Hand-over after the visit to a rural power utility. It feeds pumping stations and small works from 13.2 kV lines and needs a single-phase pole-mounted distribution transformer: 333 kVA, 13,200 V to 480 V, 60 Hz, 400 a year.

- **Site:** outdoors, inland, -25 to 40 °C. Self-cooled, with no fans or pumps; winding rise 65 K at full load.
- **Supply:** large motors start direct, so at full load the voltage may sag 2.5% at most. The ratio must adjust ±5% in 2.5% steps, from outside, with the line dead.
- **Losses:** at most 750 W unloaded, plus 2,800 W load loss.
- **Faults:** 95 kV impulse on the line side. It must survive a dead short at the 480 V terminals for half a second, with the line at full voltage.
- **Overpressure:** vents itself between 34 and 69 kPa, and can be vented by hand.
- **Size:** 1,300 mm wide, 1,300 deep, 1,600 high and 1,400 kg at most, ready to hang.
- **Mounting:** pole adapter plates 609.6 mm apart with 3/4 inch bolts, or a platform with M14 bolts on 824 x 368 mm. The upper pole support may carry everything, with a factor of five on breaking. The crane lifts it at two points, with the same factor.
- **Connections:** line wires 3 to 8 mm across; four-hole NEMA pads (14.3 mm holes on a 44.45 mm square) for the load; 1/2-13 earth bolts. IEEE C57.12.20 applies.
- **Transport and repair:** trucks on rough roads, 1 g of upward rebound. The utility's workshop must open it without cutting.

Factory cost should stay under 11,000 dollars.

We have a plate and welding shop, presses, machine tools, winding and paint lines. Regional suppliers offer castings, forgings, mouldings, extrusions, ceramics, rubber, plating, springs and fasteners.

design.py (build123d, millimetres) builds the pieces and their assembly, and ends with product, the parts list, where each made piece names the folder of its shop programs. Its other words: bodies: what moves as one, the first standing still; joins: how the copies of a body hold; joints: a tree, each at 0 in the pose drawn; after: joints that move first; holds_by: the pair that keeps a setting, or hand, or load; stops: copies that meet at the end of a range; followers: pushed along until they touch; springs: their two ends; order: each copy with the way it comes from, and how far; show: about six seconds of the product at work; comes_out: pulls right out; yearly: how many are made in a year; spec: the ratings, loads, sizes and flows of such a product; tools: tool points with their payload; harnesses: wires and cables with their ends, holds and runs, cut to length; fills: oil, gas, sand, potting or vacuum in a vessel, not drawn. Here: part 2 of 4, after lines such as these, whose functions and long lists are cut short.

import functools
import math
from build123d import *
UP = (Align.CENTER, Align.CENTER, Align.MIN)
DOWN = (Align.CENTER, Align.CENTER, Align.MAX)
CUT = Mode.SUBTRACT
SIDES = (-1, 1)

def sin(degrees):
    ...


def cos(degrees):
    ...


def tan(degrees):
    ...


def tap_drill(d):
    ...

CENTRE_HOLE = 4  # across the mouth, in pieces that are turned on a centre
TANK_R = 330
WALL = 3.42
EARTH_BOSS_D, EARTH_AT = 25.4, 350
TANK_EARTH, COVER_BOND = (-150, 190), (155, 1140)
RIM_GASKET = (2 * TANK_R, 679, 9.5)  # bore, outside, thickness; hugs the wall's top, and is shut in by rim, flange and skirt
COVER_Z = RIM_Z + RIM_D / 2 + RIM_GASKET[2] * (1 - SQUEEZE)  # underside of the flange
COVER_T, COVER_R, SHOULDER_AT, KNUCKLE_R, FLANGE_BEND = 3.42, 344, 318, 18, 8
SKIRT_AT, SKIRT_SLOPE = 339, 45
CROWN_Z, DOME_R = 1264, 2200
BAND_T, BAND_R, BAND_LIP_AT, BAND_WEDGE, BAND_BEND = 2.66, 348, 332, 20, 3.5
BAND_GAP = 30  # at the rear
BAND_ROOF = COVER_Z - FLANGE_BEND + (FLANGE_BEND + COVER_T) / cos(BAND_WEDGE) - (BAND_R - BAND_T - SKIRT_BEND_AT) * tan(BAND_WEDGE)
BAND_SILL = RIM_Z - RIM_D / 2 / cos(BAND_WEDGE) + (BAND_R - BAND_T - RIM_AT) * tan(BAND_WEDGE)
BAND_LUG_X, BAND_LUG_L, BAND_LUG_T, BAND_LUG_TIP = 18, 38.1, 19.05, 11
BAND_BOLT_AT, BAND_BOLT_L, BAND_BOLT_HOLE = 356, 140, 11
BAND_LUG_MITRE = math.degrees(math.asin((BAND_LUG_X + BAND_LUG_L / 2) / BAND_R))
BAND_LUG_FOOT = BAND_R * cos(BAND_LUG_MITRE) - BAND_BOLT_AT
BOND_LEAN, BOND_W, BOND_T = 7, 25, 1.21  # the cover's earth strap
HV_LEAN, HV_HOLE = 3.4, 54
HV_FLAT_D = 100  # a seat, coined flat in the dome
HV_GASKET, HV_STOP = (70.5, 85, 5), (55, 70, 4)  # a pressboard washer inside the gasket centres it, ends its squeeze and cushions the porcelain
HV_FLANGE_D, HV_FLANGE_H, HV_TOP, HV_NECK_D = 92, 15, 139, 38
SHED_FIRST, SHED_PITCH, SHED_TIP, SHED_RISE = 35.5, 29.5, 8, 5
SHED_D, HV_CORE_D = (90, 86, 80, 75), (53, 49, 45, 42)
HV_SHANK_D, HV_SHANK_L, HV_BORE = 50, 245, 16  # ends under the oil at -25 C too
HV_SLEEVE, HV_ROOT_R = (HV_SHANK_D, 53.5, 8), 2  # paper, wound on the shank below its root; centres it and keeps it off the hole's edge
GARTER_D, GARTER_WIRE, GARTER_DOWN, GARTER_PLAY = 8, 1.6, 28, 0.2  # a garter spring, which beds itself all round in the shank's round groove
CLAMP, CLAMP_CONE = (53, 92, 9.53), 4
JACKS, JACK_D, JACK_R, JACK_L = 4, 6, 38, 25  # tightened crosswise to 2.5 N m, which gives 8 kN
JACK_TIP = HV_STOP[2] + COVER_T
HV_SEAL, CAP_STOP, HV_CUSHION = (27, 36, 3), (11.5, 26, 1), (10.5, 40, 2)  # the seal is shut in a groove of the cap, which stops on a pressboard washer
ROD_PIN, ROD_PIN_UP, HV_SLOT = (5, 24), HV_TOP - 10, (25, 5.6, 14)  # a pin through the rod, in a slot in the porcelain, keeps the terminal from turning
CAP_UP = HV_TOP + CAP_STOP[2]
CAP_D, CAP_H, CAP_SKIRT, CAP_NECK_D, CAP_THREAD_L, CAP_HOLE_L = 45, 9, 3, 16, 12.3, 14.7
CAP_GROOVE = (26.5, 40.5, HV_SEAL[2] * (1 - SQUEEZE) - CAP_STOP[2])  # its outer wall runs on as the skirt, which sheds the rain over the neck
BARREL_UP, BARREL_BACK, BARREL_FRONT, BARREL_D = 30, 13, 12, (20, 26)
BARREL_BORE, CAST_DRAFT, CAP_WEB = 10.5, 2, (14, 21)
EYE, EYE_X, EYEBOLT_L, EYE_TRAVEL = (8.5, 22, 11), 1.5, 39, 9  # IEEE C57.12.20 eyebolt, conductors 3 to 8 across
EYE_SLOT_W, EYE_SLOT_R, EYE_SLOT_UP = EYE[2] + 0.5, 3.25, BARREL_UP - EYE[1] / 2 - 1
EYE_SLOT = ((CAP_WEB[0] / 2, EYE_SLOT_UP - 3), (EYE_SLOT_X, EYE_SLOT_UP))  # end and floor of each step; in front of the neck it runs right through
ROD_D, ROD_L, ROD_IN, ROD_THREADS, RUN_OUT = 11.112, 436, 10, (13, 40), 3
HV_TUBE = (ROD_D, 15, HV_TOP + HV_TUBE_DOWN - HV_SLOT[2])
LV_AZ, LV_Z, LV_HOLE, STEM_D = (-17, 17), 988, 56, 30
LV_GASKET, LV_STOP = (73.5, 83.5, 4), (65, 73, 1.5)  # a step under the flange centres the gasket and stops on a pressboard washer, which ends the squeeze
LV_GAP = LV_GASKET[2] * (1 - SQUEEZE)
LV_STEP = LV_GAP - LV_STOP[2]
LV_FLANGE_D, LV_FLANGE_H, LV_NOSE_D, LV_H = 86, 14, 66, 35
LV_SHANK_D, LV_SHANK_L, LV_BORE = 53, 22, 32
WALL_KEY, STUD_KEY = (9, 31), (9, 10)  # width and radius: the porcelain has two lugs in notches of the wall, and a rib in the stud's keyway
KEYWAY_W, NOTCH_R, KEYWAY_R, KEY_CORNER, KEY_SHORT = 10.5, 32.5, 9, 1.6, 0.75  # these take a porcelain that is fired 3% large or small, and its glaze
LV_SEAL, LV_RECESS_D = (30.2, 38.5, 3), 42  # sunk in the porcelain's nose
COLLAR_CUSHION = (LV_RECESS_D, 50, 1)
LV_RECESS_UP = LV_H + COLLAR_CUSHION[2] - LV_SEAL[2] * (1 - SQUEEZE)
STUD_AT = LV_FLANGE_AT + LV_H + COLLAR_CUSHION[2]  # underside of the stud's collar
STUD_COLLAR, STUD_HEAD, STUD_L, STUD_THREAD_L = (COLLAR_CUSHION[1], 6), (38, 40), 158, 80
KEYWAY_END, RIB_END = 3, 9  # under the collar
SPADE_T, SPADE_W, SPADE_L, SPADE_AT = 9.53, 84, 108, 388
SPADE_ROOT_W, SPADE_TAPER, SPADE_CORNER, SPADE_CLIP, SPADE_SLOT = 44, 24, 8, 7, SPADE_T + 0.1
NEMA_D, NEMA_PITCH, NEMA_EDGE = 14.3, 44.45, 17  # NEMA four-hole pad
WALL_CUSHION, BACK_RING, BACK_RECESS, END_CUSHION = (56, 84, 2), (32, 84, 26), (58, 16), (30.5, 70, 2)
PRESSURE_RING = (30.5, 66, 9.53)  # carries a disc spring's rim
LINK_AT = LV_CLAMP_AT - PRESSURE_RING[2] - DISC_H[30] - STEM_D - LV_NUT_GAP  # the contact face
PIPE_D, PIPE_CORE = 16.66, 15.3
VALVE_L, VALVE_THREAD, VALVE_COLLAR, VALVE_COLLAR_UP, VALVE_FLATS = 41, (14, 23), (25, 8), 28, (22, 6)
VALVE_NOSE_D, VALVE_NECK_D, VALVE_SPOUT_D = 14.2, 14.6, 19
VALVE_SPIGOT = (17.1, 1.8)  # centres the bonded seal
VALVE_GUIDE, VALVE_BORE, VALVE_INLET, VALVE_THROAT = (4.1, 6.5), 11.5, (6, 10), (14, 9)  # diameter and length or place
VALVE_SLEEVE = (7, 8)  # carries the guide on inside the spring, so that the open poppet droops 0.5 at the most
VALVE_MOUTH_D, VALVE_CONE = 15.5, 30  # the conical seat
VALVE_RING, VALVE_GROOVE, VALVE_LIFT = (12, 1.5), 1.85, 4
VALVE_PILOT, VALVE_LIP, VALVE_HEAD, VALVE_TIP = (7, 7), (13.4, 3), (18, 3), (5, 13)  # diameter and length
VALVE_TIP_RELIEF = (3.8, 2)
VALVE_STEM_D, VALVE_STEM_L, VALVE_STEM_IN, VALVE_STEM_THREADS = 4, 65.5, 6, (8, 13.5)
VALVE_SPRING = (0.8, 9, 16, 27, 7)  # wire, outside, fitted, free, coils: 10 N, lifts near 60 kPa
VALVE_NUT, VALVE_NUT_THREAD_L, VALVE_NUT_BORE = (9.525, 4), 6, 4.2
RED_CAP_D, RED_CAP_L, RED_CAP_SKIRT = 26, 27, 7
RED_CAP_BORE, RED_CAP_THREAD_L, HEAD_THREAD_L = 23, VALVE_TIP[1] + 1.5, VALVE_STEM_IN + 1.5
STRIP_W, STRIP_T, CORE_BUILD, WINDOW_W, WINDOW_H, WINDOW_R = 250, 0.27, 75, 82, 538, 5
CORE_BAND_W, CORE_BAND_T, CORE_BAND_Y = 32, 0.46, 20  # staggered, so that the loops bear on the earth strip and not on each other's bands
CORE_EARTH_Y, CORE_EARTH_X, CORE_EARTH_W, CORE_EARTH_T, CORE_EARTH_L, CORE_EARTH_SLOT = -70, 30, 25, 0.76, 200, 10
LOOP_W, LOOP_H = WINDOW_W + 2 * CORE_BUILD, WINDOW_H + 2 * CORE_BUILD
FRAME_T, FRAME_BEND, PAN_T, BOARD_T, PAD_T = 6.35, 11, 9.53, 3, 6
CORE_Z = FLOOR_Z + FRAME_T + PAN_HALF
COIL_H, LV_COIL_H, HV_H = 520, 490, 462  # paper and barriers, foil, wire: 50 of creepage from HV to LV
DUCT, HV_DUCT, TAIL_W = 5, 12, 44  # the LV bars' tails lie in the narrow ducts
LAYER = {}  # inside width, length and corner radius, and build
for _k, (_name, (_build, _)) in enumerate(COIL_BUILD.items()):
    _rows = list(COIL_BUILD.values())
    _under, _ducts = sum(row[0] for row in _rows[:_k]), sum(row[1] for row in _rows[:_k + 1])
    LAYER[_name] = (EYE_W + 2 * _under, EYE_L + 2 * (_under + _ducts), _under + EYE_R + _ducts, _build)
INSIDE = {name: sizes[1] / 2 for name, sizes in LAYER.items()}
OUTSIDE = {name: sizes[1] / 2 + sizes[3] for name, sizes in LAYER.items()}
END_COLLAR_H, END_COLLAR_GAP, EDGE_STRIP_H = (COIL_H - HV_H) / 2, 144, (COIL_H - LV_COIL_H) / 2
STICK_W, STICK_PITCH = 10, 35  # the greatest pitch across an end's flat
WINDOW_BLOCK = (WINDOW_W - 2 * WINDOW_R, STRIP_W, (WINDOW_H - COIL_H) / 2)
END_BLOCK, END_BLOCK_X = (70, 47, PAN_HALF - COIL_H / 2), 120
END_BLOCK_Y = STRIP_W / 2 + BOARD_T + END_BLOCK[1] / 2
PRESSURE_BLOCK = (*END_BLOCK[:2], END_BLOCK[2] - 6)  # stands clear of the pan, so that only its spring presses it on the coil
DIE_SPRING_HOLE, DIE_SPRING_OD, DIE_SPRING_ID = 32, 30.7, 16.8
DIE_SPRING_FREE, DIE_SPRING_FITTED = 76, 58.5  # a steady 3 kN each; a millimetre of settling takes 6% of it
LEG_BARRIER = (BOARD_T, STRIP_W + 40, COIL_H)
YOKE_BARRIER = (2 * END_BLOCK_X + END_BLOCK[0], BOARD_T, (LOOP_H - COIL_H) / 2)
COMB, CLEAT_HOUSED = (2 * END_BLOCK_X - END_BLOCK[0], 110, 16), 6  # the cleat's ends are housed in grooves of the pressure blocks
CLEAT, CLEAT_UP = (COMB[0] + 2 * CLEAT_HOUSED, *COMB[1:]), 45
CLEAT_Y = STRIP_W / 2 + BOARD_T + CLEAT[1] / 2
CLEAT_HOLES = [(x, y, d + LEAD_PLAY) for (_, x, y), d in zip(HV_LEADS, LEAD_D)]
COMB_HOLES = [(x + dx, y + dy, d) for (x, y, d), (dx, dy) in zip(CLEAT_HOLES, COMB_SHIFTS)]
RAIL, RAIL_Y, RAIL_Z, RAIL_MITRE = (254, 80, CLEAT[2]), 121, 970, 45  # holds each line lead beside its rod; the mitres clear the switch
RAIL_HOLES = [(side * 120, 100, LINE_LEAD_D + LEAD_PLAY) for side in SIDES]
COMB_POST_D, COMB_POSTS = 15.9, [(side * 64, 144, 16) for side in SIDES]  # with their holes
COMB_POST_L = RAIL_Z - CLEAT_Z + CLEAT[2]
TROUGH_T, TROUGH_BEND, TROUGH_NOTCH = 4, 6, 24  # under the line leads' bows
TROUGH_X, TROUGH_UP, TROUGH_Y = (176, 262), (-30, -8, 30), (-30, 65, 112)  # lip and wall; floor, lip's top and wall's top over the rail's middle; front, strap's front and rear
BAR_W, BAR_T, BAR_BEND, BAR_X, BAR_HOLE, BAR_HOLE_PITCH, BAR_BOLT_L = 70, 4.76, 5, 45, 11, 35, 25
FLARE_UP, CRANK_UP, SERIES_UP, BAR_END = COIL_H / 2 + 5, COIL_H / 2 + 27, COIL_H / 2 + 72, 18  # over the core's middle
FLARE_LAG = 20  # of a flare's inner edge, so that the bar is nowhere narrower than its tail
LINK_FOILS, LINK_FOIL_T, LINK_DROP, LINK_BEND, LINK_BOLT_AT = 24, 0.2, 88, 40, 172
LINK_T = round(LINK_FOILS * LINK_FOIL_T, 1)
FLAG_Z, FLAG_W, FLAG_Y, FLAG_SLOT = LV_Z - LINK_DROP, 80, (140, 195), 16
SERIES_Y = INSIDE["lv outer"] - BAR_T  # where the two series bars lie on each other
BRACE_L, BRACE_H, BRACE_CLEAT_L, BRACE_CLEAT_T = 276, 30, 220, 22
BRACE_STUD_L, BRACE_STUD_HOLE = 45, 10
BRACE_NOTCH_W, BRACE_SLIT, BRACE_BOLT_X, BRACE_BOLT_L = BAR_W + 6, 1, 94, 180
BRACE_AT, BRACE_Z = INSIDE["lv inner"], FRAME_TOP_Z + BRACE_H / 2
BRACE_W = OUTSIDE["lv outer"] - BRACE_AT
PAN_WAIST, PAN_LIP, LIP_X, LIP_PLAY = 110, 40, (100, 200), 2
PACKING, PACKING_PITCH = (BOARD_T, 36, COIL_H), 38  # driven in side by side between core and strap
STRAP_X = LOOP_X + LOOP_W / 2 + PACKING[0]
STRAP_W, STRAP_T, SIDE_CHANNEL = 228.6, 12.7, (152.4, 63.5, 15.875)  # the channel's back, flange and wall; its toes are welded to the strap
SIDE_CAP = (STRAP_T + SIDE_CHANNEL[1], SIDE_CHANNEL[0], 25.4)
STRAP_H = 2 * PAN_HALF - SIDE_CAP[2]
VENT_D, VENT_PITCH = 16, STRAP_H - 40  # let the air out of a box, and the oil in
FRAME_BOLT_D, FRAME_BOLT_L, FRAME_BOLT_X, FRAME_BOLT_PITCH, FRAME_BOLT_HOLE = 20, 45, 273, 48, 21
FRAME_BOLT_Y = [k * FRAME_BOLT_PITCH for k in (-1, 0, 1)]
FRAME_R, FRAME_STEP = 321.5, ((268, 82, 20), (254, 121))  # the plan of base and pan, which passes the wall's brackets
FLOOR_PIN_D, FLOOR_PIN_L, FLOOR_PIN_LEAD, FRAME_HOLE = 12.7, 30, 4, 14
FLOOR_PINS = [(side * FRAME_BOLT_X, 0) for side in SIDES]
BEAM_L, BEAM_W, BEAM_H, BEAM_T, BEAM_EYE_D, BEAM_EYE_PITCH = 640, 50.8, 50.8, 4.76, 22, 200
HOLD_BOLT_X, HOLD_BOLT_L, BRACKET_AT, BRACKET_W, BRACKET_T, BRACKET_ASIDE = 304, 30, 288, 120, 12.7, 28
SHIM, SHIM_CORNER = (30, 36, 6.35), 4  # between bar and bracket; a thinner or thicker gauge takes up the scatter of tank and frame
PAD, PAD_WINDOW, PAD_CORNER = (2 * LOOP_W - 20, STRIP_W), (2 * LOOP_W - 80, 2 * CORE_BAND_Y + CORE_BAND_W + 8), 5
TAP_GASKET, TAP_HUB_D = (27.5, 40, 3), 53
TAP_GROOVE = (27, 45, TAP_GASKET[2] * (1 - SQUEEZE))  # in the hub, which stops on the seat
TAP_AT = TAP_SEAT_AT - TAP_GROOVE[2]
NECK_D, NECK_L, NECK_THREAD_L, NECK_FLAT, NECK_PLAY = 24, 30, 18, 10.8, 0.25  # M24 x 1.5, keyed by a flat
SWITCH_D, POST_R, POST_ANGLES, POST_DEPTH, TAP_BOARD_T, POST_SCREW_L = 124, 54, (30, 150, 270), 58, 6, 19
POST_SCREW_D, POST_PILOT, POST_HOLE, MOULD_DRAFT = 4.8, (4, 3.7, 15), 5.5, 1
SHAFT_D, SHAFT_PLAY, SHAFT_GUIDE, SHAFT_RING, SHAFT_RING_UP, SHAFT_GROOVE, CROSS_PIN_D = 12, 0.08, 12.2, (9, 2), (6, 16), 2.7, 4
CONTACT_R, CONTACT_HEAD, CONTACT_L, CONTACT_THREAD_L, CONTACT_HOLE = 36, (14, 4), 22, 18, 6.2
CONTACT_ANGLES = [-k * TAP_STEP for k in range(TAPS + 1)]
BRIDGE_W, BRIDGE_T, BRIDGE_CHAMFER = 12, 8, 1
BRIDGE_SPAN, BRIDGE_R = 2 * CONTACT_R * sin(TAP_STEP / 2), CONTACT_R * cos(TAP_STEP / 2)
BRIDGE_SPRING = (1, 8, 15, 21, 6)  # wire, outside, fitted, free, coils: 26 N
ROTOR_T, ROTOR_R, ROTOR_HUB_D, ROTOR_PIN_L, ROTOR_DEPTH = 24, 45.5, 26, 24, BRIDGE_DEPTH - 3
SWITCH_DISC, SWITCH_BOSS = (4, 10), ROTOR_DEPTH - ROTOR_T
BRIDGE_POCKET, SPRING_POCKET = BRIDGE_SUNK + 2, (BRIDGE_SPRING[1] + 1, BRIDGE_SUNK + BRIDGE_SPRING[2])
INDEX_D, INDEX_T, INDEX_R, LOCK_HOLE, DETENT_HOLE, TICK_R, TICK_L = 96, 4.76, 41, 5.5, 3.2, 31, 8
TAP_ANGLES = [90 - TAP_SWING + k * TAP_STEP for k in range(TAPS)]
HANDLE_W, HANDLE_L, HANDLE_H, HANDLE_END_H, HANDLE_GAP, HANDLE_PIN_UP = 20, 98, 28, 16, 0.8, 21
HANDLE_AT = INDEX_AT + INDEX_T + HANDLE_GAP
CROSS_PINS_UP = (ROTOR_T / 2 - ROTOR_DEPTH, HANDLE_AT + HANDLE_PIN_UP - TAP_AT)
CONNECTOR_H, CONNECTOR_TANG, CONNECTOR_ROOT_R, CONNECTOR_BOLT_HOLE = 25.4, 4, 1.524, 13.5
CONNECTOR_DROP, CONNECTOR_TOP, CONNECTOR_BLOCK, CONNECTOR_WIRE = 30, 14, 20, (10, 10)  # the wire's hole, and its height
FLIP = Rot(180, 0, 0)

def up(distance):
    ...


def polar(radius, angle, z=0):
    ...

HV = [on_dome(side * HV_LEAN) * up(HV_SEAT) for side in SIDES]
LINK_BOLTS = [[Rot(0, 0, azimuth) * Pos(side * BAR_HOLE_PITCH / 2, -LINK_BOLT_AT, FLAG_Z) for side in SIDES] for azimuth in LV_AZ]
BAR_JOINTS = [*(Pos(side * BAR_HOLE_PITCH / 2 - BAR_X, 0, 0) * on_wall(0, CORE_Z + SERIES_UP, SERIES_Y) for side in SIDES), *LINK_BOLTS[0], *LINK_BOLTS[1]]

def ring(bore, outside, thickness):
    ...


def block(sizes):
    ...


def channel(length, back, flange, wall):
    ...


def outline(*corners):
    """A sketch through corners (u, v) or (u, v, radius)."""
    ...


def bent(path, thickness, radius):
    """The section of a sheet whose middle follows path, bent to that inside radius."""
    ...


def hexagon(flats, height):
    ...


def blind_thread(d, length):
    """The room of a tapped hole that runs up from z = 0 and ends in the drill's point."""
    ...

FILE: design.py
# ---------------------------------------------------------------- cover

def cover_form(skin, rim=COVER_R):
    """All that lies under the cover's inside (skin 0) or its outside (skin COVER_T), out to that radius."""
    dome, centre = DOME_R - COVER_T + skin, CROWN_Z - COVER_Z - DOME_R
    shoulder, skirt = SHOULDER_AT + skin, SKIRT_AT + skin * tan(SKIRT_SLOPE / 2)
    with BuildPart() as form:
        with BuildSketch(Plane.XZ) as section:
            with BuildLine():
                crown = RadiusArc((0, centre + dome), (shoulder, centre + math.sqrt(dome ** 2 - shoulder ** 2)), dome)
                Polyline(crown @ 1, (shoulder, skin), (skirt, skin), (rim, skin - (rim - skirt) * tan(SKIRT_SLOPE)), (rim, -20), (0, -20), crown @ 0)
            make_face()
            fillet(section.vertices().sort_by_distance(crown @ 1)[0], KNUCKLE_R + skin)
            fillet(section.vertices().sort_by_distance((shoulder, skin, 0))[0], FLANGE_BEND - skin)
            fillet(section.vertices().sort_by_distance((skirt, skin, 0))[0], FLANGE_BEND + skin)
        revolve(axis=Axis.Z)
        with Locations(*[up(-COVER_Z) * at * up(skin - JACK_TIP) for at in HV]):  # the bushings' flat seats
            Cylinder(HV_FLAT_D, COVER_T, align=UP, mode=CUT)
    return form.part


def make_cover():
    with BuildPart() as cover:
        add(cover_form(COVER_T))
        add(cover_form(0), mode=CUT)
        with Locations(*[up(-COVER_Z) * at for at in HV]):
            Cylinder(HV_HOLE / 2, 30, mode=CUT)
    return cover.part


def make_cover_gasket():
    return ring(*RIM_GASKET)


def make_cover_band():
    """A V ring, open toward +x; its flanks wedge the cover's skirt and the tank's rim together."""
    # Spun, as the shop's bender can't hoop a roll-formed steel strip
    web, root = BAND_R - BAND_T / 2, (BAND_ROOF - BAND_SILL) / 2 + BAND_T / 2 * tan(45 - BAND_WEDGE / 2)
    lip = BAND_LIP_AT + BAND_T / 2 * sin(BAND_WEDGE)
    sill, roof = ((lip, side * (root + (web - lip) * tan(BAND_WEDGE))) for side in SIDES)
    with BuildPart() as band:
        with BuildSketch(Plane.XZ):
            add(bent([sill, (web, -root), (web, root), roof], BAND_T, BAND_BEND))
        revolve(axis=Axis.Z)
        with Locations((BAND_R, 0, 0)):
            Box(BAND_R, BAND_GAP, BAND_R, mode=CUT)
    return band.part


def make_band_lug():
    slant = BAND_LUG_L / 2 * tan(BAND_LUG_MITRE)
    with BuildPart() as lug:
        with BuildSketch():
            add(outline((0, BAND_LUG_FOOT + slant), (BAND_LUG_L, BAND_LUG_FOOT - slant), (BAND_LUG_L, BAND_LUG_TIP), (0, BAND_LUG_TIP)))
        extrude(amount=BAND_LUG_T / 2, both=True)
        with Locations(Plane.YZ):
            Hole(BAND_BOLT_HOLE / 2)
    return lug.part


def make_cover_earth_strap():
    """From the stud on the dome over the band to the boss on the wall; the origin is on the boss's face."""
    x = (DOME_R + BOND_T / 2) * sin(BOND_LEAN) - EARTH_AT
    z = CROWN_Z - DOME_R + (DOME_R + BOND_T / 2) * cos(BOND_LEAN) - COVER_BOND[1]
    end = 15
    with BuildPart() as strap:
        with BuildSketch(Plane.XZ):
            add(bent([(BOND_T / 2, -end), (BOND_T / 2, z - (BOND_T / 2 - x) * tan(BOND_LEAN)), (x - end * cos(BOND_LEAN), z + end * sin(BOND_LEAN))], BOND_T, 3))
        extrude(amount=BOND_W / 2, both=True)
        with Locations(Plane.YZ):
            Cylinder(13.5 / 2, 6, mode=CUT)
        with Locations(Pos(x, 0, z) * Rot(0, BOND_LEAN, 0)):
            Cylinder(9.5 / 2, 6, mode=CUT)
    return strap.part


def make_earth_connector():
    step, end = (side * CONNECTOR_BLOCK / 2 - CONNECTOR_DROP for side in (1, -1))
    with BuildPart() as connector:
        with BuildSketch(Plane.YZ):
            add(outline((CONNECTOR_TOP, 0), (CONNECTOR_TOP, CONNECTOR_TANG), (step, CONNECTOR_TANG, CONNECTOR_ROOT_R), (step, CONNECTOR_H), (end, CONNECTOR_H), (end, 0)))
        extrude(amount=CONNECTOR_H / 2, both=True)
        Hole(CONNECTOR_BOLT_HOLE / 2)
        with Locations((0, -CONNECTOR_DROP, CONNECTOR_WIRE[1])):
            Cylinder(CONNECTOR_WIRE[0] / 2, CONNECTOR_H, rotation=(0, 90, 0), mode=CUT)
            Cylinder(8 / 2, CONNECTOR_H, align=UP, mode=CUT)
    return connector.part


# ---------------------------------------------------------------- HV bushings

def make_hv_porcelain():
    shank, flange = HV_SHANK_D / 2, HV_FLANGE_D / 2
    cores = [d / 2 for d in (*HV_CORE_D, HV_NECK_D)]
    corners = [(HV_BORE / 2, -HV_SHANK_L), (shank, -HV_SHANK_L, 4), (shank, 0, HV_ROOT_R), (flange, 0, 1.5), (flange, HV_FLANGE_H, 4), (cores[0], HV_FLANGE_H + 5, 4)]
    for k, d in enumerate(SHED_D):
        under = SHED_FIRST + k * SHED_PITCH - SHED_TIP / 2
        corners += [(cores[k], under, 3), (d / 2, under - 1, 3.5), (d / 2, under + SHED_TIP - 1, 4.5), (cores[k + 1], under + SHED_TIP + SHED_RISE, 4)]
    groove = (shank + GARTER_PLAY * cos(45), GARTER_PLAY * sin(45) - GARTER_DOWN, 0)
    with BuildPart() as porcelain:
        with BuildSketch(Plane.XZ) as section:
            add(outline(*corners, (cores[-1], HV_TOP, 1), (HV_BORE / 2, HV_TOP)))
            with Locations(groove):
                Circle(GARTER_D / 2 + GARTER_PLAY, mode=CUT)
            fillet(section.vertices().sort_by_distance(groove)[:2], 1.5)
        revolve(axis=Axis.Z)
        with BuildSketch(Plane.XY.offset(HV_TOP)):
            RectangleRounded(*HV_SLOT[:2], 1)
        extrude(amount=-HV_SLOT[2], mode=CUT)
    return porcelain.part


def terminal_casting():
    """Cap, neck and barrel; the eyebolt draws the conductor into the vee across the barrel's mouth."""
    neck = CAP_NECK_D / 2
    with BuildPart() as casting:
        with BuildSketch(Plane.XZ):
            add(outline((0, -CAP_SKIRT), (CAP_D / 2, -CAP_SKIRT), (CAP_D / 2, CAP_H + 1, 5), (neck, CAP_H + 5, 3), (neck, BARREL_UP), (0, BARREL_UP)))
        revolve(axis=Axis.Z)
        with BuildSketch():  # carries the cheeks on both sides of the eye's slot
            Ellipse(*(size / 2 for size in CAP_WEB))
        extrude(amount=BARREL_UP)
        with Locations(Pos(-BARREL_BACK, 0, BARREL_UP) * Rot(0, 90, 0) * Rot(0, 0, 180)):
            Cone(BARREL_D[0] / 2, BARREL_D[1] / 2, BARREL_BACK + BARREL_FRONT, align=UP)
        with BuildSketch(Plane.XZ):
            add(outline((EYE_X + 2, BARREL_UP, 2), (BARREL_FRONT + 1, BARREL_UP - 7), (BARREL_FRONT + 1, BARREL_UP + 7)))
        extrude(amount=BARREL_D[1], both=True, taper=-CAST_DRAFT, mode=CUT)
    return casting.part


def make_hv_terminal():
    with BuildPart() as terminal:
        add(terminal_casting())
        with Locations(up(BARREL_UP) * Rot(0, 90, 0)):
            Hole(BARREL_BORE / 2)
        for end, floor in EYE_SLOT:
            with BuildSketch(Plane.YZ.offset(end)):
                with Locations((0, floor)):
                    RectangleRounded(EYE_SLOT_W, CAP_D, EYE_SLOT_R, align=(Align.CENTER, Align.MIN))
            extrude(amount=CAP_D, mode=CUT)
        Cylinder(CAP_GROOVE[1] / 2, CAP_SKIRT, align=DOWN, mode=CUT)
        add(ring(*CAP_GROOVE), mode=CUT)
        Cylinder(10 / 2, CAP_THREAD_L, align=UP, mode=CUT)
        Cylinder(tap_drill(10) / 2, CAP_HOLE_L, align=UP, mode=CUT)  # flat-bottomed, to leave a tight wall under the slot
    return terminal.part


def make_eyebolt(flats=True):
    """A ball on a threaded shank; its two flats keep it from turning in the terminal."""
    with BuildPart() as eyebolt:
        with Locations(Rot(0, -90, 0)):
            Cylinder(10 / 2, EYEBOLT_L, align=UP)
            chamfer(eyebolt.edges().sort_by(Axis.X)[0], 1)
            Sphere(EYE[1] / 2)
        if flats:
            Box(2 * EYEBOLT_L, EYE[2], 2 * EYE[1], mode=Mode.INTERSECT)
            with Locations(Rot(90, 0, 0)):
                Hole(EYE[0] / 2)
    return eyebolt.part


def make_hv_rod():
    top, bottom = (length + RUN_OUT for length in ROD_THREADS)
    with BuildPart() as rod:
        Cylinder(10 / 2, ROD_L, align=DOWN)
        chamfer(rod.edges().filter_by(GeomType.CIRCLE), 1)
        with Locations((0, 0, -top)):
            Cylinder(ROD_D / 2, ROD_L - top - bottom, align=DOWN)
        with Locations(up(ROD_PIN_UP - CAP_UP - ROD_IN) * Rot(0, 90, 0)):
            Hole(ROD_PIN[0] / 2)
    return rod.part


def make_hv_rod_tube():
    return ring(*HV_TUBE)


def make_hv_gasket():
    return ring(*HV_GASKET)


def make_hv_stop_washer():
    return ring(*HV_STOP)


def make_hv_shank_sleeve():
    return ring(*HV_SLEEVE)


def make_hv_cap_washer():
    return ring(*CAP_STOP)


def make_hv_cap_seal():
    return ring(*HV_SEAL)


def make_hv_cushion():
    return ring(*HV_CUSHION)


def make_clamp_flange():
    with BuildPart() as flange:
        add(ring(*CLAMP))
        chamfer(flange.edges().filter_by(GeomType.CIRCLE).group_by(Axis.Z)[0].sort_by(SortBy.RADIUS)[0], CLAMP_CONE)  # drives the garter spring into its groove
        with PolarLocations(JACK_R, JACKS):
            Hole(JACK_D / 2)
    return flange.part


# ---------------------------------------------------------------- LV bushings and bars

def make_lv_porcelain():
    inner, outer = (d / 2 for d in LV_STOP[:2])
    with BuildPart() as porcelain:
        with BuildSketch(Plane.XZ):
            add(outline((LV_BORE / 2, -LV_SHANK_L), (LV_SHANK_D / 2, -LV_SHANK_L, 2), (LV_SHANK_D / 2, 1 - LV_STEP, 1),
                        (inner, 1 - LV_STEP), (inner, -LV_STEP), (outer, -LV_STEP, 0.5), (outer, 0, 0.8), (LV_FLANGE_D / 2, 0, 1),
                        (LV_FLANGE_D / 2, LV_FLANGE_H, 4), (LV_NOSE_D / 2 + 1, LV_FLANGE_H + 5, 4), (LV_NOSE_D / 2, LV_H, 4),
                        (LV_RECESS_D / 2, LV_H), (LV_RECESS_D / 2, LV_RECESS_UP, 0.8), (LV_BORE / 2, LV_RECESS_UP)))
        revolve(axis=Axis.Z)
        with BuildSketch():
            RectangleRounded(WALL_KEY[0], 2 * WALL_KEY[1], KEY_CORNER)
            Circle(LV_RECESS_D / 2, mode=CUT)
        extrude(amount=KEY_SHORT - LV_GAP - WALL)
        with BuildSketch(Plane.XY.offset(-LV_SHANK_L)) as rib:
            Circle(LV_RECESS_D / 2)
            Circle(LV_BORE / 2, mode=CUT)
            with Locations((0, STUD_KEY[1])):
                Rectangle(STUD_KEY[0], STUD_KEY[0], align=(Align.CENTER, Align.MIN))
            fillet(rib.vertices().sort_by_distance((0, STUD_KEY[1], 0))[:4], 1)
        extrude(amount=LV_SHANK_L + LV_H - RIB_END)
    return porcelain.part


def make_lv_back_ring():
    bore, outside, height = BACK_RING
    recess, floor = BACK_RECESS[0] / 2, height - BACK_RECESS[1]
    with BuildPart() as back:
        with BuildSketch(Plane.XZ):
            add(outline((bore / 2, 0), (outside / 2, 0, 6), (outside / 2, height, 1), (recess, height, 1), (recess, floor, 2), (bore / 2, floor, 1)))
        revolve(axis=Axis.Z)
    return back.part


def make_lv_stud():
    collar, head = STUD_COLLAR[0] / 2, STUD_HEAD[0] / 2
    with BuildPart() as stud:
        with BuildSketch(Plane.XZ):
            add(outline((0, CENTRE_HOLE / 2 - STUD_L), (CENTRE_HOLE / 2, -STUD_L), (STEM_D / 2 - 1.5, -STUD_L), (STEM_D / 2, 1.5 - STUD_L), (STEM_D / 2, 0),
                        (collar, 0), (collar, STUD_COLLAR[1], 1), (head, STUD_COLLAR[1], 2), (head, STUD_HEAD[1], 12), (0, STUD_HEAD[1])))
        revolve(axis=Axis.Z)
        with Locations((0, 0, SPADE_AT - STUD_AT)):  # the spade is brazed into this slot
            Box(SPADE_SLOT, SPADE_W, SPADE_L, align=UP, mode=CUT)
        with BuildSketch(Plane.ZX.offset(KEYWAY_R)):
            with Locations((-STUD_L, 0)):
                SlotOverall(2 * (STUD_L - KEYWAY_END), KEYWAY_W)
        extrude(amount=STEM_D / 2, mode=CUT)
    return stud.part


def make_lv_spade():
    root, edge = SPADE_ROOT_W / 2, SPADE_W / 2
    with BuildPart() as spade:
        with BuildSketch():
            half = [(0, root), (SPADE_TAPER, edge, SPADE_CORNER), (SPADE_L - SPADE_CLIP, edge, 4), (SPADE_L, edge - SPADE_CLIP, 4)]
            add(outline(*half, *((u, -v, *radius) for u, v, *radius in reversed(half))))
            with Locations((SPADE_L - NEMA_EDGE - NEMA_PITCH / 2, 0)), GridLocations(NEMA_PITCH, NEMA_PITCH, 2, 2):
                Circle(NEMA_D / 2, mode=CUT)
        extrude(amount=SPADE_T / 2, both=True)
    return spade.part


def make_lv_gasket():
    return ring(*LV_GASKET)


def make_lv_stop_washer():
    return ring(*LV_STOP)


def make_lv_collar_cushion():
    return ring(*COLLAR_CUSHION)


def make_lv_stud_seal():
    return ring(*LV_SEAL)


def make_lv_wall_cushion():
    return ring(*WALL_CUSHION)


def make_lv_end_cushion():
    return ring(*END_CUSHION)


def make_lv_pressure_ring():
    return ring(*PRESSURE_RING)


def make_lv_link():
    """A pack of soft foils, pressure welded at its two pads; between them it gives, so that the coil puts no load on the bushing."""
    bolts, level = LINK_BOLT_AT - LINK_AT, LINK_T / 2 - LINK_DROP
    with BuildPart() as link:
        with BuildSketch(Plane.YZ):
            add(bent([(BAR_W / 2, -LINK_T / 2), (level, -LINK_T / 2), (level, bolts - BAR_END)], LINK_T, LINK_BEND))
        extrude(amount=BAR_W / 2, both=True)
        Hole((STEM_D + 1) / 2)
        with Locations(Pos(0, -LINK_DROP, bolts) * Rot(90, 0, 0)), GridLocations(BAR_HOLE_PITCH, 0, 2, 1):
            Hole(BAR_HOLE / 2)
    return link.part


def bar_outline(side, start):
    """A bar seen flat on: its tail on the coil's middle, and from v = start a flare to that side."""
    tail, inner, outer = TAIL_W / 2, BAR_X - BAR_W / 2, BAR_X + BAR_W / 2
    corners = [(-tail, -COIL_H), (tail, -COIL_H), (tail, start, BAR_BEND), (outer, start + outer - tail, BAR_BEND), (outer, COIL_H), (inner, COIL_H),
               (inner, start + FLARE_LAG + inner + tail, BAR_BEND), (-tail, start + FLARE_LAG, BAR_BEND)]
    return outline(*((side * u, *rest) for u, *rest in corners))


def bent_bar(path, plane, side, start):
    """A bar that is welded across the foil's whole width, bent along that path, and flared in that plane."""
    with BuildPart() as bar:
        with BuildSketch(Plane.YZ):
            add(bent([(path[0][0], -LV_COIL_H / 2), *path], BAR_T, BAR_BEND))
        extrude(amount=BAR_X + BAR_W, both=True)
        with BuildSketch(plane):
            add(bar_outline(side, start))
        extrude(amount=COIL_H, both=True, mode=Mode.INTERSECT)
    return bar.part


def terminal_bar(side, y, tip, flag):
    """Ends in a level flag under its link, between the two places in flag; the slots let the link find its place sideways."""
    top = FLAG_Z - CORE_Z
    with BuildPart() as bar:
        add(bent_bar([(-y, top - BAR_T / 2), (-tip, top - BAR_T / 2)], Plane.XZ, side, FLARE_UP))
        with Locations((side * (BAR_X + (FLAG_W - BAR_W) / 2), -sum(flag) / 2, top)):
            Box(FLAG_W, flag[1] - flag[0], BAR_T, align=DOWN)
        with BuildSketch(*[up(-CORE_Z) * at for at in LINK_BOLTS[side > 0]]):
            SlotOverall(FLAG_SLOT, BAR_HOLE)
        extrude(amount=-BAR_T, mode=CUT)
    return bar.part


def make_x1_bar():
    return terminal_bar(-1, INSIDE["lv inner"] - BAR_T / 2, FLAG_Y[1], (FLAG_Y[0] + BAR_BEND, FLAG_Y[1]))


def make_x2_bar():
    return terminal_bar(1, OUTSIDE["lv outer"] + BAR_T / 2, FLAG_Y[0], FLAG_Y)


def make_inner_series_bar():
    foil, joint = OUTSIDE["lv inner"] + BAR_T / 2, SERIES_Y - BAR_T / 2
    with BuildPart() as bar:
        add(bent_bar([(-foil, CRANK_UP), (-joint, CRANK_UP), (-joint, SERIES_UP + BAR_END)], Plane(FLIP), -1, foil + 11))
        with Locations(*[up(-CORE_Z) * at for at in BAR_JOINTS[:2]]):
            Hole(BAR_HOLE / 2, 2 * BAR_T)
    return bar.part


def make_outer_series_bar():
    with BuildPart() as bar:
        with BuildSketch():
            with Locations((0, -LV_COIL_H / 2)):
                Rectangle(2 * (BAR_X + BAR_W), LV_COIL_H / 2 + SERIES_UP + BAR_END, align=(Align.CENTER, Align.MIN))
            add(bar_outline(-1, FLARE_UP), mode=Mode.INTERSECT)
            with Locations((-BAR_X, SERIES_UP)), GridLocations(BAR_HOLE_PITCH, 0, 2, 1):
                Circle(BAR_HOLE / 2, mode=CUT)
        extrude(amount=BAR_T)
    return bar.part


def brace_bar(length, thickness):
    with BuildPart() as bar:
        Box(length, BRACE_H, thickness, align=UP)
        with GridLocations(2 * BRACE_BOLT_X, 0, 2, 1):
            Hole(BAR_HOLE / 2)
    return bar.part


def make_brace_block():
    with BuildPart() as brace:
        add(brace_bar(BRACE_L, BRACE_W))
        with Locations(up(END_BLOCK_Y - BRACE_AT) * Rot(90, 0, 0)), GridLocations(2 * END_BLOCK_X, 0, 2, 1):
            Hole(BRACE_STUD_HOLE / 2)
    return brace.part


def make_brace_cleat():
    """Its heel bears on the block; its toe stands clear, so that the bolt there draws it onto the bar."""
    with BuildPart() as cleat:
        add(brace_bar(BRACE_CLEAT_L, BRACE_CLEAT_T))
        with Locations((BAR_X, 0, 0)):
            Box(BRACE_NOTCH_W, BRACE_H, BAR_T, align=UP, mode=CUT)
            Box(BRACE_CLEAT_L / 2, BRACE_H, BRACE_SLIT, align=(Align.MIN, Align.CENTER, Align.MIN), mode=CUT)
    return cleat.part

# ---------------------------------------------------------------- relief valve

def turned_valve_body():
    start, end = VALVE_THREAD
    nose, crest, neck, collar, spout = (d / 2 for d in (VALVE_NOSE_D, PIPE_D, VALVE_NECK_D, VALVE_COLLAR[0], VALVE_SPOUT_D))
    under, over = VALVE_COLLAR_UP, VALVE_COLLAR_UP + VALVE_COLLAR[1]
    spigot, step = VALVE_SPIGOT[0] / 2, under - VALVE_SPIGOT[1]
    guide, bore, throat, mouth = (d / 2 for d in (VALVE_GUIDE[0], VALVE_BORE, VALVE_THROAT[0], VALVE_MOUTH_D))
    sleeve, tail = VALVE_SLEEVE[0] / 2, -VALVE_SLEEVE[1]
    with BuildPart() as body:
        with BuildSketch(Plane.XZ):
            add(outline((0, tail), (sleeve - 0.5, tail), (sleeve, tail + 0.5), (sleeve, 0), (nose - 0.5, 0), (nose, 0.5),
                        (nose, start), (crest, start + crest - nose), (crest, end), (neck, end), (neck, step), (spigot, step), (spigot, under),
                        (collar, under), (collar, over - 0.5), (collar - 0.5, over), (spout, over), (spout, VALVE_L - 0.5), (spout - 0.5, VALVE_L), (0, VALVE_L)))
        revolve(axis=Axis.Z)
        with BuildSketch(Plane.XZ):  # stem guide, passage, throat and seat
            add(outline((0, tail), (guide, tail), (guide, VALVE_GUIDE[1] - (bore - guide) / tan(59)), (bore, VALVE_GUIDE[1]), (bore, VALVE_L - VALVE_THROAT[1]),
                        (throat, VALVE_L - VALVE_THROAT[1]), (throat, VALVE_L - (mouth - throat) / tan(VALVE_CONE)), (mouth, VALVE_L), (0, VALVE_L)))
        revolve(axis=Axis.Z, mode=CUT)
    return body.part


def make_relief_valve_body():
    flats, height = VALVE_FLATS
    with BuildPart() as body:
        add(turned_valve_body())
        with Locations(up(VALVE_COLLAR_UP + VALVE_COLLAR[1])), GridLocations(0, 2 * flats, 1, 2):
            Box(flats, flats, height, align=DOWN, mode=CUT)
        with Locations(*[up(VALVE_INLET[1]) * turn for turn in (Rot(90, 0, 0), Rot(0, 90, 0))]):  # the gas comes in here
            Hole(VALVE_INLET[0] / 2)
    return body.part


def make_relief_valve_head():
    """Carries the O-ring into the seat; its flange stops on the body, and the cap screws on its tip."""
    with BuildPart() as head:
        Cylinder(VALVE_PILOT[0] / 2, VALVE_PILOT[1], align=DOWN)
        Cylinder(VALVE_TIP[0] / 2, VALVE_HEAD[1] + VALVE_TIP[1], align=UP)
        chamfer([head.edges().sort_by(Axis.Z)[end] for end in (0, -1)], 0.7)
        Cylinder(VALVE_LIP[0] / 2, VALVE_LIP[1], align=DOWN)
        chamfer(head.edges().filter_by(GeomType.CIRCLE).group_by(SortBy.RADIUS)[-1].sort_by(Axis.Z)[0], 0.5)
        Cylinder(VALVE_HEAD[0] / 2, VALVE_HEAD[1], align=UP)
        add(up(-VALVE_GROOVE) * ring(VALVE_RING[0], VALVE_HEAD[0], VALVE_GROOVE), mode=CUT)
        add(up(VALVE_HEAD[1]) * ring(VALVE_TIP_RELIEF[0], VALVE_HEAD[0], VALVE_TIP_RELIEF[1]), mode=CUT)
        add(up(-VALVE_PILOT[1]) * blind_thread(VALVE_STEM_D, HEAD_THREAD_L), mode=CUT)
    return head.part


def make_relief_valve_stem():
    with BuildPart() as stem:
        Cylinder(VALVE_STEM_D / 2, VALVE_STEM_L, align=DOWN)
        chamfer(stem.edges().filter_by(GeomType.CIRCLE), 0.5)
    return stem.part


def make_relief_valve_nut():
    """Sets the spring's preload; its sleeve guides the spring and ends the lift."""
    with BuildPart() as nut:
        Cylinder(VALVE_SLEEVE[0] / 2, VALVE_SPRING[2] - VALVE_SLEEVE[1] - VALVE_LIFT, align=UP)
        with Locations((0, 0, -VALVE_NUT[1])):
            add(hexagon(*VALVE_NUT))
        Hole(VALVE_STEM_D / 2)
        with Locations((0, 0, VALVE_NUT_THREAD_L - VALVE_NUT[1])):
            Cylinder(VALVE_NUT_BORE / 2, VALVE_SPRING[2], align=UP, mode=CUT)
    return nut.part


def coil_spring(wire, outside, fitted, *_):
    return ring(outside - 2 * wire, outside, fitted)


def make_relief_valve_spring():
    return coil_spring(*VALVE_SPRING)


def make_relief_cap():
    """Keeps the rain off the seat, and is pulled to vent the tank by hand."""
    radius, top = RED_CAP_D / 2, RED_CAP_L - RED_CAP_SKIRT
    with BuildPart() as cap:
        with BuildSketch(Plane.XZ):
            add(outline((0, 0), (RED_CAP_BORE / 2, 0), (RED_CAP_BORE / 2, -RED_CAP_SKIRT), (radius, -RED_CAP_SKIRT), (radius, top - 7, 5), (3, top, 4), (0, top)))
        revolve(axis=Axis.Z)
        add(blind_thread(VALVE_TIP[0], RED_CAP_THREAD_L), mode=CUT)
    return cap.part


# ---------------------------------------------------------------- core and coil

def rounded_tube(width, length, radius, build, height):
    with BuildPart() as tube:
        with BuildSketch():
            RectangleRounded(width + 2 * build, length + 2 * build, radius + build)
            RectangleRounded(width, length, radius, mode=CUT)
        extrude(amount=height / 2, both=True)
    return tube.part


def make_core_loop():
    return rounded_tube(WINDOW_W, WINDOW_H, WINDOW_R, CORE_BUILD, STRIP_W)


def make_core_band():
    return rounded_tube(LOOP_W, LOOP_H, WINDOW_R + CORE_BUILD, CORE_BAND_T, CORE_BAND_W)


def make_coil_former():
    return rounded_tube(*LAYER["former"], COIL_H)


def make_inner_lv_winding():
    return rounded_tube(*LAYER["lv inner"], LV_COIL_H)


def make_inner_edge_strip():
    return rounded_tube(*LAYER["lv inner"], EDGE_STRIP_H)


def make_inner_barrier():
    return rounded_tube(*LAYER["barrier inner"], COIL_H)


def make_inner_hv_winding():
    return rounded_tube(*LAYER["hv inner"], HV_H)


def make_outer_hv_winding():
    return rounded_tube(*LAYER["hv outer"], HV_H)


def make_outer_barrier():
    return rounded_tube(*LAYER["barrier outer"], COIL_H)


def make_outer_lv_winding():
    return rounded_tube(*LAYER["lv outer"], LV_COIL_H)


def make_outer_edge_strip():
    return rounded_tube(*LAYER["lv outer"], EDGE_STRIP_H)


def make_coil_wrap():
    return rounded_tube(*LAYER["wrap"], COIL_H)


def end_collar(layer):
    """Fills half of the margin at an HV winding's end; the leads come out between the two halves."""
    with BuildPart() as collar:
        add(rounded_tube(*LAYER[layer], END_COLLAR_H))
        split(bisect_by=Plane.YZ.offset(END_COLLAR_GAP / 2))
    return collar.part


def make_inner_end_collar():
    return end_collar("hv inner")


def make_outer_end_collar():
    return end_collar("hv outer")


def make_duct_stick(gauge=DUCT):
    return block((STICK_W, gauge, COIL_H))


def make_hv_duct_stick():
    return make_duct_stick(HV_DUCT)


def make_window_block():
    return block(WINDOW_BLOCK)


def make_end_block():
    with BuildPart() as end_block:
        Box(*END_BLOCK)
        chamfer(end_block.edges().filter_by(Axis.X).group_by(Axis.Y)[-1].sort_by(Axis.Z)[-1], FRAME_BEND)  # clears the base's bend
    return end_block.part


def make_pressure_block():
    length, width, height = PRESSURE_BLOCK
    with BuildPart() as pressure_block:
        Box(length, width, height, align=UP)
        with Locations((0, 0, END_BLOCK[2] - DIE_SPRING_FITTED)):
            Cylinder(DIE_SPRING_HOLE / 2, height, align=UP, mode=CUT)
        with Locations((-length / 2, 0, CLEAT_UP)):
            Box(2 * CLEAT_HOUSED, width, CLEAT[2], mode=CUT)
    return pressure_block.part


def make_leg_barrier():
    return block(LEG_BARRIER)


def make_yoke_barrier():
    return block(YOKE_BARRIER)


def lead_board(sizes, middle, leads, mitre=0):
    length, width, thickness = sizes
    with BuildPart() as board:
        with BuildSketch():
            with Locations(middle):
                Trapezoid(length + width * tan(mitre), width, 90 - mitre)
        extrude(amount=thickness / 2, both=True)
        for x, y, d in (*leads, *COMB_POSTS):
            with Locations((x, y)):
                Hole(d / 2)
    return board.part


def make_lead_cleat():
    return lead_board(CLEAT, (0, CLEAT_Y), CLEAT_HOLES)


def make_lead_comb():
    return lead_board(COMB, (0, CLEAT_Y), COMB_HOLES)


def make_lead_rail():
    return lead_board(RAIL, (0, RAIL_Y), RAIL_HOLES, RAIL_MITRE)


def make_lead_trough():
    """A channel under each line lead's bow; the strap between them lies on the rail, and leaves room for the rods and the lifting slings."""
    (lip, wall), (floor, sill, top), (front, strap, rear) = TROUGH_X, TROUGH_UP, TROUGH_Y
    seat = (RAIL[2] + TROUGH_T) / 2
    half = [(lip, seat), (lip, floor), (wall, floor), (wall, top)]
    with BuildPart() as trough:
        with BuildSketch(Plane.XZ.offset(-(front + rear) / 2)):
            add(bent([*((-x, z) for x, z in reversed(half)), *half], TROUGH_T, TROUGH_BEND))
        extrude(amount=(rear - front) / 2, both=True)
        with Locations((0, strap, sill)):
            Box(2 * lip + 30, rear - front, top - sill, align=(Align.CENTER, Align.MAX, Align.MIN), mode=CUT)
        with Locations(*[(x, y - TROUGH_NOTCH / 2, seat) for x, y, _ in RAIL_HOLES]):  # the leads come up here
            Box(TROUGH_NOTCH, rear, 2 * TROUGH_T, align=(Align.CENTER, Align.MIN, Align.CENTER), mode=CUT)
    return trough.part


def make_comb_post():
    with BuildPart() as post:
        Cylinder(COMB_POST_D / 2, COMB_POST_L, align=UP)
    return post.part


def earth_strip_slot():
    with BuildSketch() as slot:
        with Locations((0, CORE_EARTH_Y)):
            SlotCenterToCenter(CORE_EARTH_W, CORE_EARTH_SLOT, rotation=90)
    return slot.sketch


def make_core_pad():
    with BuildPart() as pad:
        with BuildSketch():
            RectangleRounded(*PAD, PAD_CORNER)
            RectangleRounded(*PAD_WINDOW, PAD_CORNER, mode=CUT)  # clears the core bands
            add(earth_strip_slot(), mode=CUT)
        extrude(amount=PAD_T)
    return pad.part


def make_strap_packing():
    return block(PACKING)


def frame_plan(half_width):
    with BuildSketch() as plan:
        add(outline((0, 0), (TANK_R, 0), (TANK_R, FRAME_STEP[0][1]), *FRAME_STEP, (LIP_X[1], half_width), (0, half_width)))
        mirror(about=Plane.XZ)
        mirror(about=Plane.YZ)
        Circle(FRAME_R, mode=Mode.INTERSECT)
    return plan.sketch


def make_frame_base():
    """A shallow channel whose lips keep the end blocks in."""
    lip = END_BLOCK_Y + (END_BLOCK[1] + FRAME_T) / 2 + LIP_PLAY
    with BuildPart() as base:
        with BuildSketch():
            add(frame_plan(END_BLOCK_Y))
            with Locations(*FLOOR_PINS):
                Circle(FRAME_HOLE / 2, mode=CUT)
        extrude(amount=FRAME_T, dir=(0, 0, -1))
        with BuildSketch(Plane.YZ):
            add(bent([(-lip, PAN_LIP), (-lip, -FRAME_T / 2), (lip, -FRAME_T / 2), (lip, PAN_LIP)], FRAME_T, FRAME_BEND))
        extrude(amount=LIP_X[1], both=True)
    return base.part


def make_frame_pan():
    """Ties the two boxes at the top, and backs the coil's springs with four ears; cut away for the bars, the HV leads and the earth strip."""
    with BuildPart() as pan:
        with BuildSketch():
            add(frame_plan(END_BLOCK_Y + END_BLOCK[1] / 2))
            with GridLocations(0, 2 * PAN_WAIST + STRIP_W, 1, 2):
                RectangleRounded(2 * LIP_X[0], STRIP_W, 15, mode=CUT)
            add(earth_strip_slot(), mode=CUT)
            with GridLocations(2 * FRAME_BOLT_X, FRAME_BOLT_PITCH, 2, len(FRAME_BOLT_Y)):
                Circle(FRAME_BOLT_HOLE / 2, mode=CUT)
        extrude(amount=PAN_T, dir=(0, 0, 1))
    return pan.part


def make_frame_strap():
    return block((STRAP_T, STRAP_W, STRAP_H))


def make_frame_channel():
    with BuildPart() as side:
        add(channel(STRAP_H, *SIDE_CHANNEL))
        with GridLocations(VENT_PITCH, 0, 2, 1):
            Hole(VENT_D / 2)
    return side.part


def make_frame_cap():
    with BuildPart() as cap:
        with Locations((STRAP_X + SIDE_CAP[0] / 2 - FRAME_BOLT_X, 0, 0)):
            Box(*SIDE_CAP, align=DOWN)
        with Locations(*[(0, y) for y in FRAME_BOLT_Y]):
            Hole(FRAME_BOLT_D / 2)
    return cap.part


def make_hold_down_bar():
    with BuildPart() as bar:
        add(channel(BEAM_L, BEAM_W, BEAM_H, BEAM_T))
        with GridLocations(2 * HOLD_BOLT_X, 0, 2, 1):
            Hole(FRAME_HOLE / 2)
        with Locations(Pos(0, 0, BEAM_H / 2) * Rot(90, 0, 0)), GridLocations(BEAM_EYE_PITCH, 0, 2, 1):  # eyes that lift core and coil
            Hole(BEAM_EYE_D / 2)
    return bar.part


def make_hold_down_shim():
    with BuildPart() as shim:
        with BuildSketch():
            RectangleRounded(*SHIM[:2], SHIM_CORNER)
            Circle(FRAME_HOLE / 2, mode=CUT)
        extrude(amount=SHIM[2])
    return shim.part


def make_core_earth_strip():
    with BuildPart() as strip:
        with BuildSketch(Plane.XZ):
            add(bent([(0, -CORE_EARTH_L), (0, CORE_EARTH_T / 2), (CORE_EARTH_X + 14, CORE_EARTH_T / 2)], CORE_EARTH_T, 1.5))
        extrude(amount=CORE_EARTH_W / 2, both=True)
        with Locations((CORE_EARTH_X, 0, 0)):
            Hole(9.5 / 2)
    return strip.part


# ---------------------------------------------------------------- tap switch

def switch_moulding(stock=0):
    """Neck, hub, disc and three posts; the neck is moulded with that much stock, and draft, for its thread."""
    hub, neck, top = TAP_HUB_D / 2, NECK_D / 2, NECK_L + stock
    inner, outer, land = TAP_GROOVE[0] / 2, TAP_GROOVE[1] / 2, TAP_GROOVE[2]
    face, back = (-depth for depth in SWITCH_DISC)
    with BuildPart() as body:
        with BuildSketch(Plane.XZ):
            add(outline((0, top), (neck + stock / 2 - 1, top), (neck + stock / 2, top - 1), (neck + stock, land),
                        (inner, land), (inner, 0), (outer, 0), (outer, land), (hub, land), (hub + 0.5, face, 1.5),
                        (SWITCH_D / 2 - 0.2, face, 1.5), (SWITCH_D / 2, back), (12, back, 2), (11.5, -SWITCH_BOSS), (0, -SWITCH_BOSS)))
        revolve(axis=Axis.Z)
        with BuildSketch(Plane.YZ):
            add(outline((NECK_FLAT, land), (NECK_D, land), (NECK_D, top), (NECK_FLAT - top * tan(MOULD_DRAFT), top)))
        extrude(amount=NECK_D / 2, both=True, mode=CUT)
        with Locations(*[polar(POST_R, angle, -POST_DEPTH) for angle in POST_ANGLES]):
            Cone(6, 7, POST_DEPTH + back, align=UP)
            Cone(POST_PILOT[0] / 2, POST_PILOT[1] / 2, POST_PILOT[2], align=UP, mode=CUT)
    return body.part


def make_tap_switch_body():
    with BuildPart() as body:
        add(switch_moulding())
        with Locations((0, 0, NECK_L)):
            CounterSinkHole(SHAFT_D / 2, SHAFT_D / 2 + 0.8, counter_sink_angle=60)  # leads the O-rings in
    return body.part


def make_tap_gasket():
    return ring(*TAP_GASKET)


def make_tap_contact_plate():
    with BuildPart() as board:
        Cylinder(SWITCH_D / 2, TAP_BOARD_T, align=DOWN)
        Hole(SHAFT_GUIDE / 2)
        with Locations(*[polar(CONTACT_R, angle) for angle in CONTACT_ANGLES]):
            Hole(CONTACT_HOLE / 2)
        with Locations(*[polar(POST_R, angle) for angle in POST_ANGLES]):
            Hole(POST_HOLE / 2)
    return board.part


def make_tap_contact():
    with BuildPart() as contact:
        Cylinder(CONTACT_HEAD[0] / 2, CONTACT_HEAD[1], align=DOWN)
        Cylinder(6 / 2, CONTACT_L, align=UP)
        chamfer(contact.edges().sort_by(Axis.Z)[0], 1)
        chamfer(contact.edges().sort_by(Axis.Z)[-1], 0.7)
    return contact.part


def make_tap_bridge():
    with BuildPart() as bridge:
        with BuildSketch():
            SlotCenterToCenter(BRIDGE_SPAN, BRIDGE_W)
        extrude(amount=BRIDGE_T)
        chamfer(bridge.edges().group_by(Axis.Z)[0], BRIDGE_CHAMFER)
    return bridge.part


def make_tap_bridge_spring():
    return coil_spring(*BRIDGE_SPRING)


def make_tap_rotor():
    with BuildPart() as rotor:
        with BuildSketch():
            add(outline((-9, -4), (-22, -28, 6), (-22, -ROTOR_R - 1), (22, -ROTOR_R - 1), (22, -28, 6), (9, -4)))
            Circle(ROTOR_R, mode=Mode.INTERSECT)
            Circle(ROTOR_HUB_D / 2)
        extrude(amount=ROTOR_T)
        fillet(rotor.edges().filter_by(Axis.Z).filter_by_position(Axis.Y, -ROTOR_HUB_D / 2, -1), 7)
        Hole(SHAFT_D / 2)
        with BuildSketch(Pos(0, -BRIDGE_R, 0)):
            SlotCenterToCenter(BRIDGE_SPAN, BRIDGE_W + 0.4)
        extrude(amount=BRIDGE_POCKET, mode=CUT)
        with Locations((0, -BRIDGE_R, 0)):
            Cylinder(SPRING_POCKET[0] / 2, SPRING_POCKET[1], align=UP, mode=CUT)
        with Locations(up(ROTOR_T / 2) * Rot(0, 90, 0)):
            Hole(CROSS_PIN_D / 2)
    return rotor.part


def make_tap_shaft():
    inner, outer = POST_DEPTH + TAP_BOARD_T + 2, HANDLE_AT + HANDLE_H - TAP_AT
    with BuildPart() as shaft:
        with Locations((0, 0, -inner)):
            Cylinder((SHAFT_D - SHAFT_PLAY) / 2, inner + outer, align=UP)
            chamfer(shaft.edges().filter_by(GeomType.CIRCLE), 0.8)
            Cone(CENTRE_HOLE / 2, 0, CENTRE_HOLE / 2, align=UP, mode=CUT)
        with Locations(*[up(z - SHAFT_GROOVE / 2) for z in SHAFT_RING_UP]):
            add(ring(SHAFT_RING[0], 2 * SHAFT_D, SHAFT_GROOVE), mode=CUT)
        with Locations(*[up(z) * Rot(0, 90, 0) for z in CROSS_PINS_UP]):
            Hole(CROSS_PIN_D / 2)
    return shaft.part


def index_plate_blank():
    with BuildSketch() as blank:
        Circle(INDEX_D / 2)
        Circle(NECK_D / 2 + NECK_PLAY, mode=CUT)
        with Locations(*[polar(INDEX_R, angle) for angle in TAP_ANGLES]):
            Circle(LOCK_HOLE / 2, mode=CUT)
    return blank.sketch
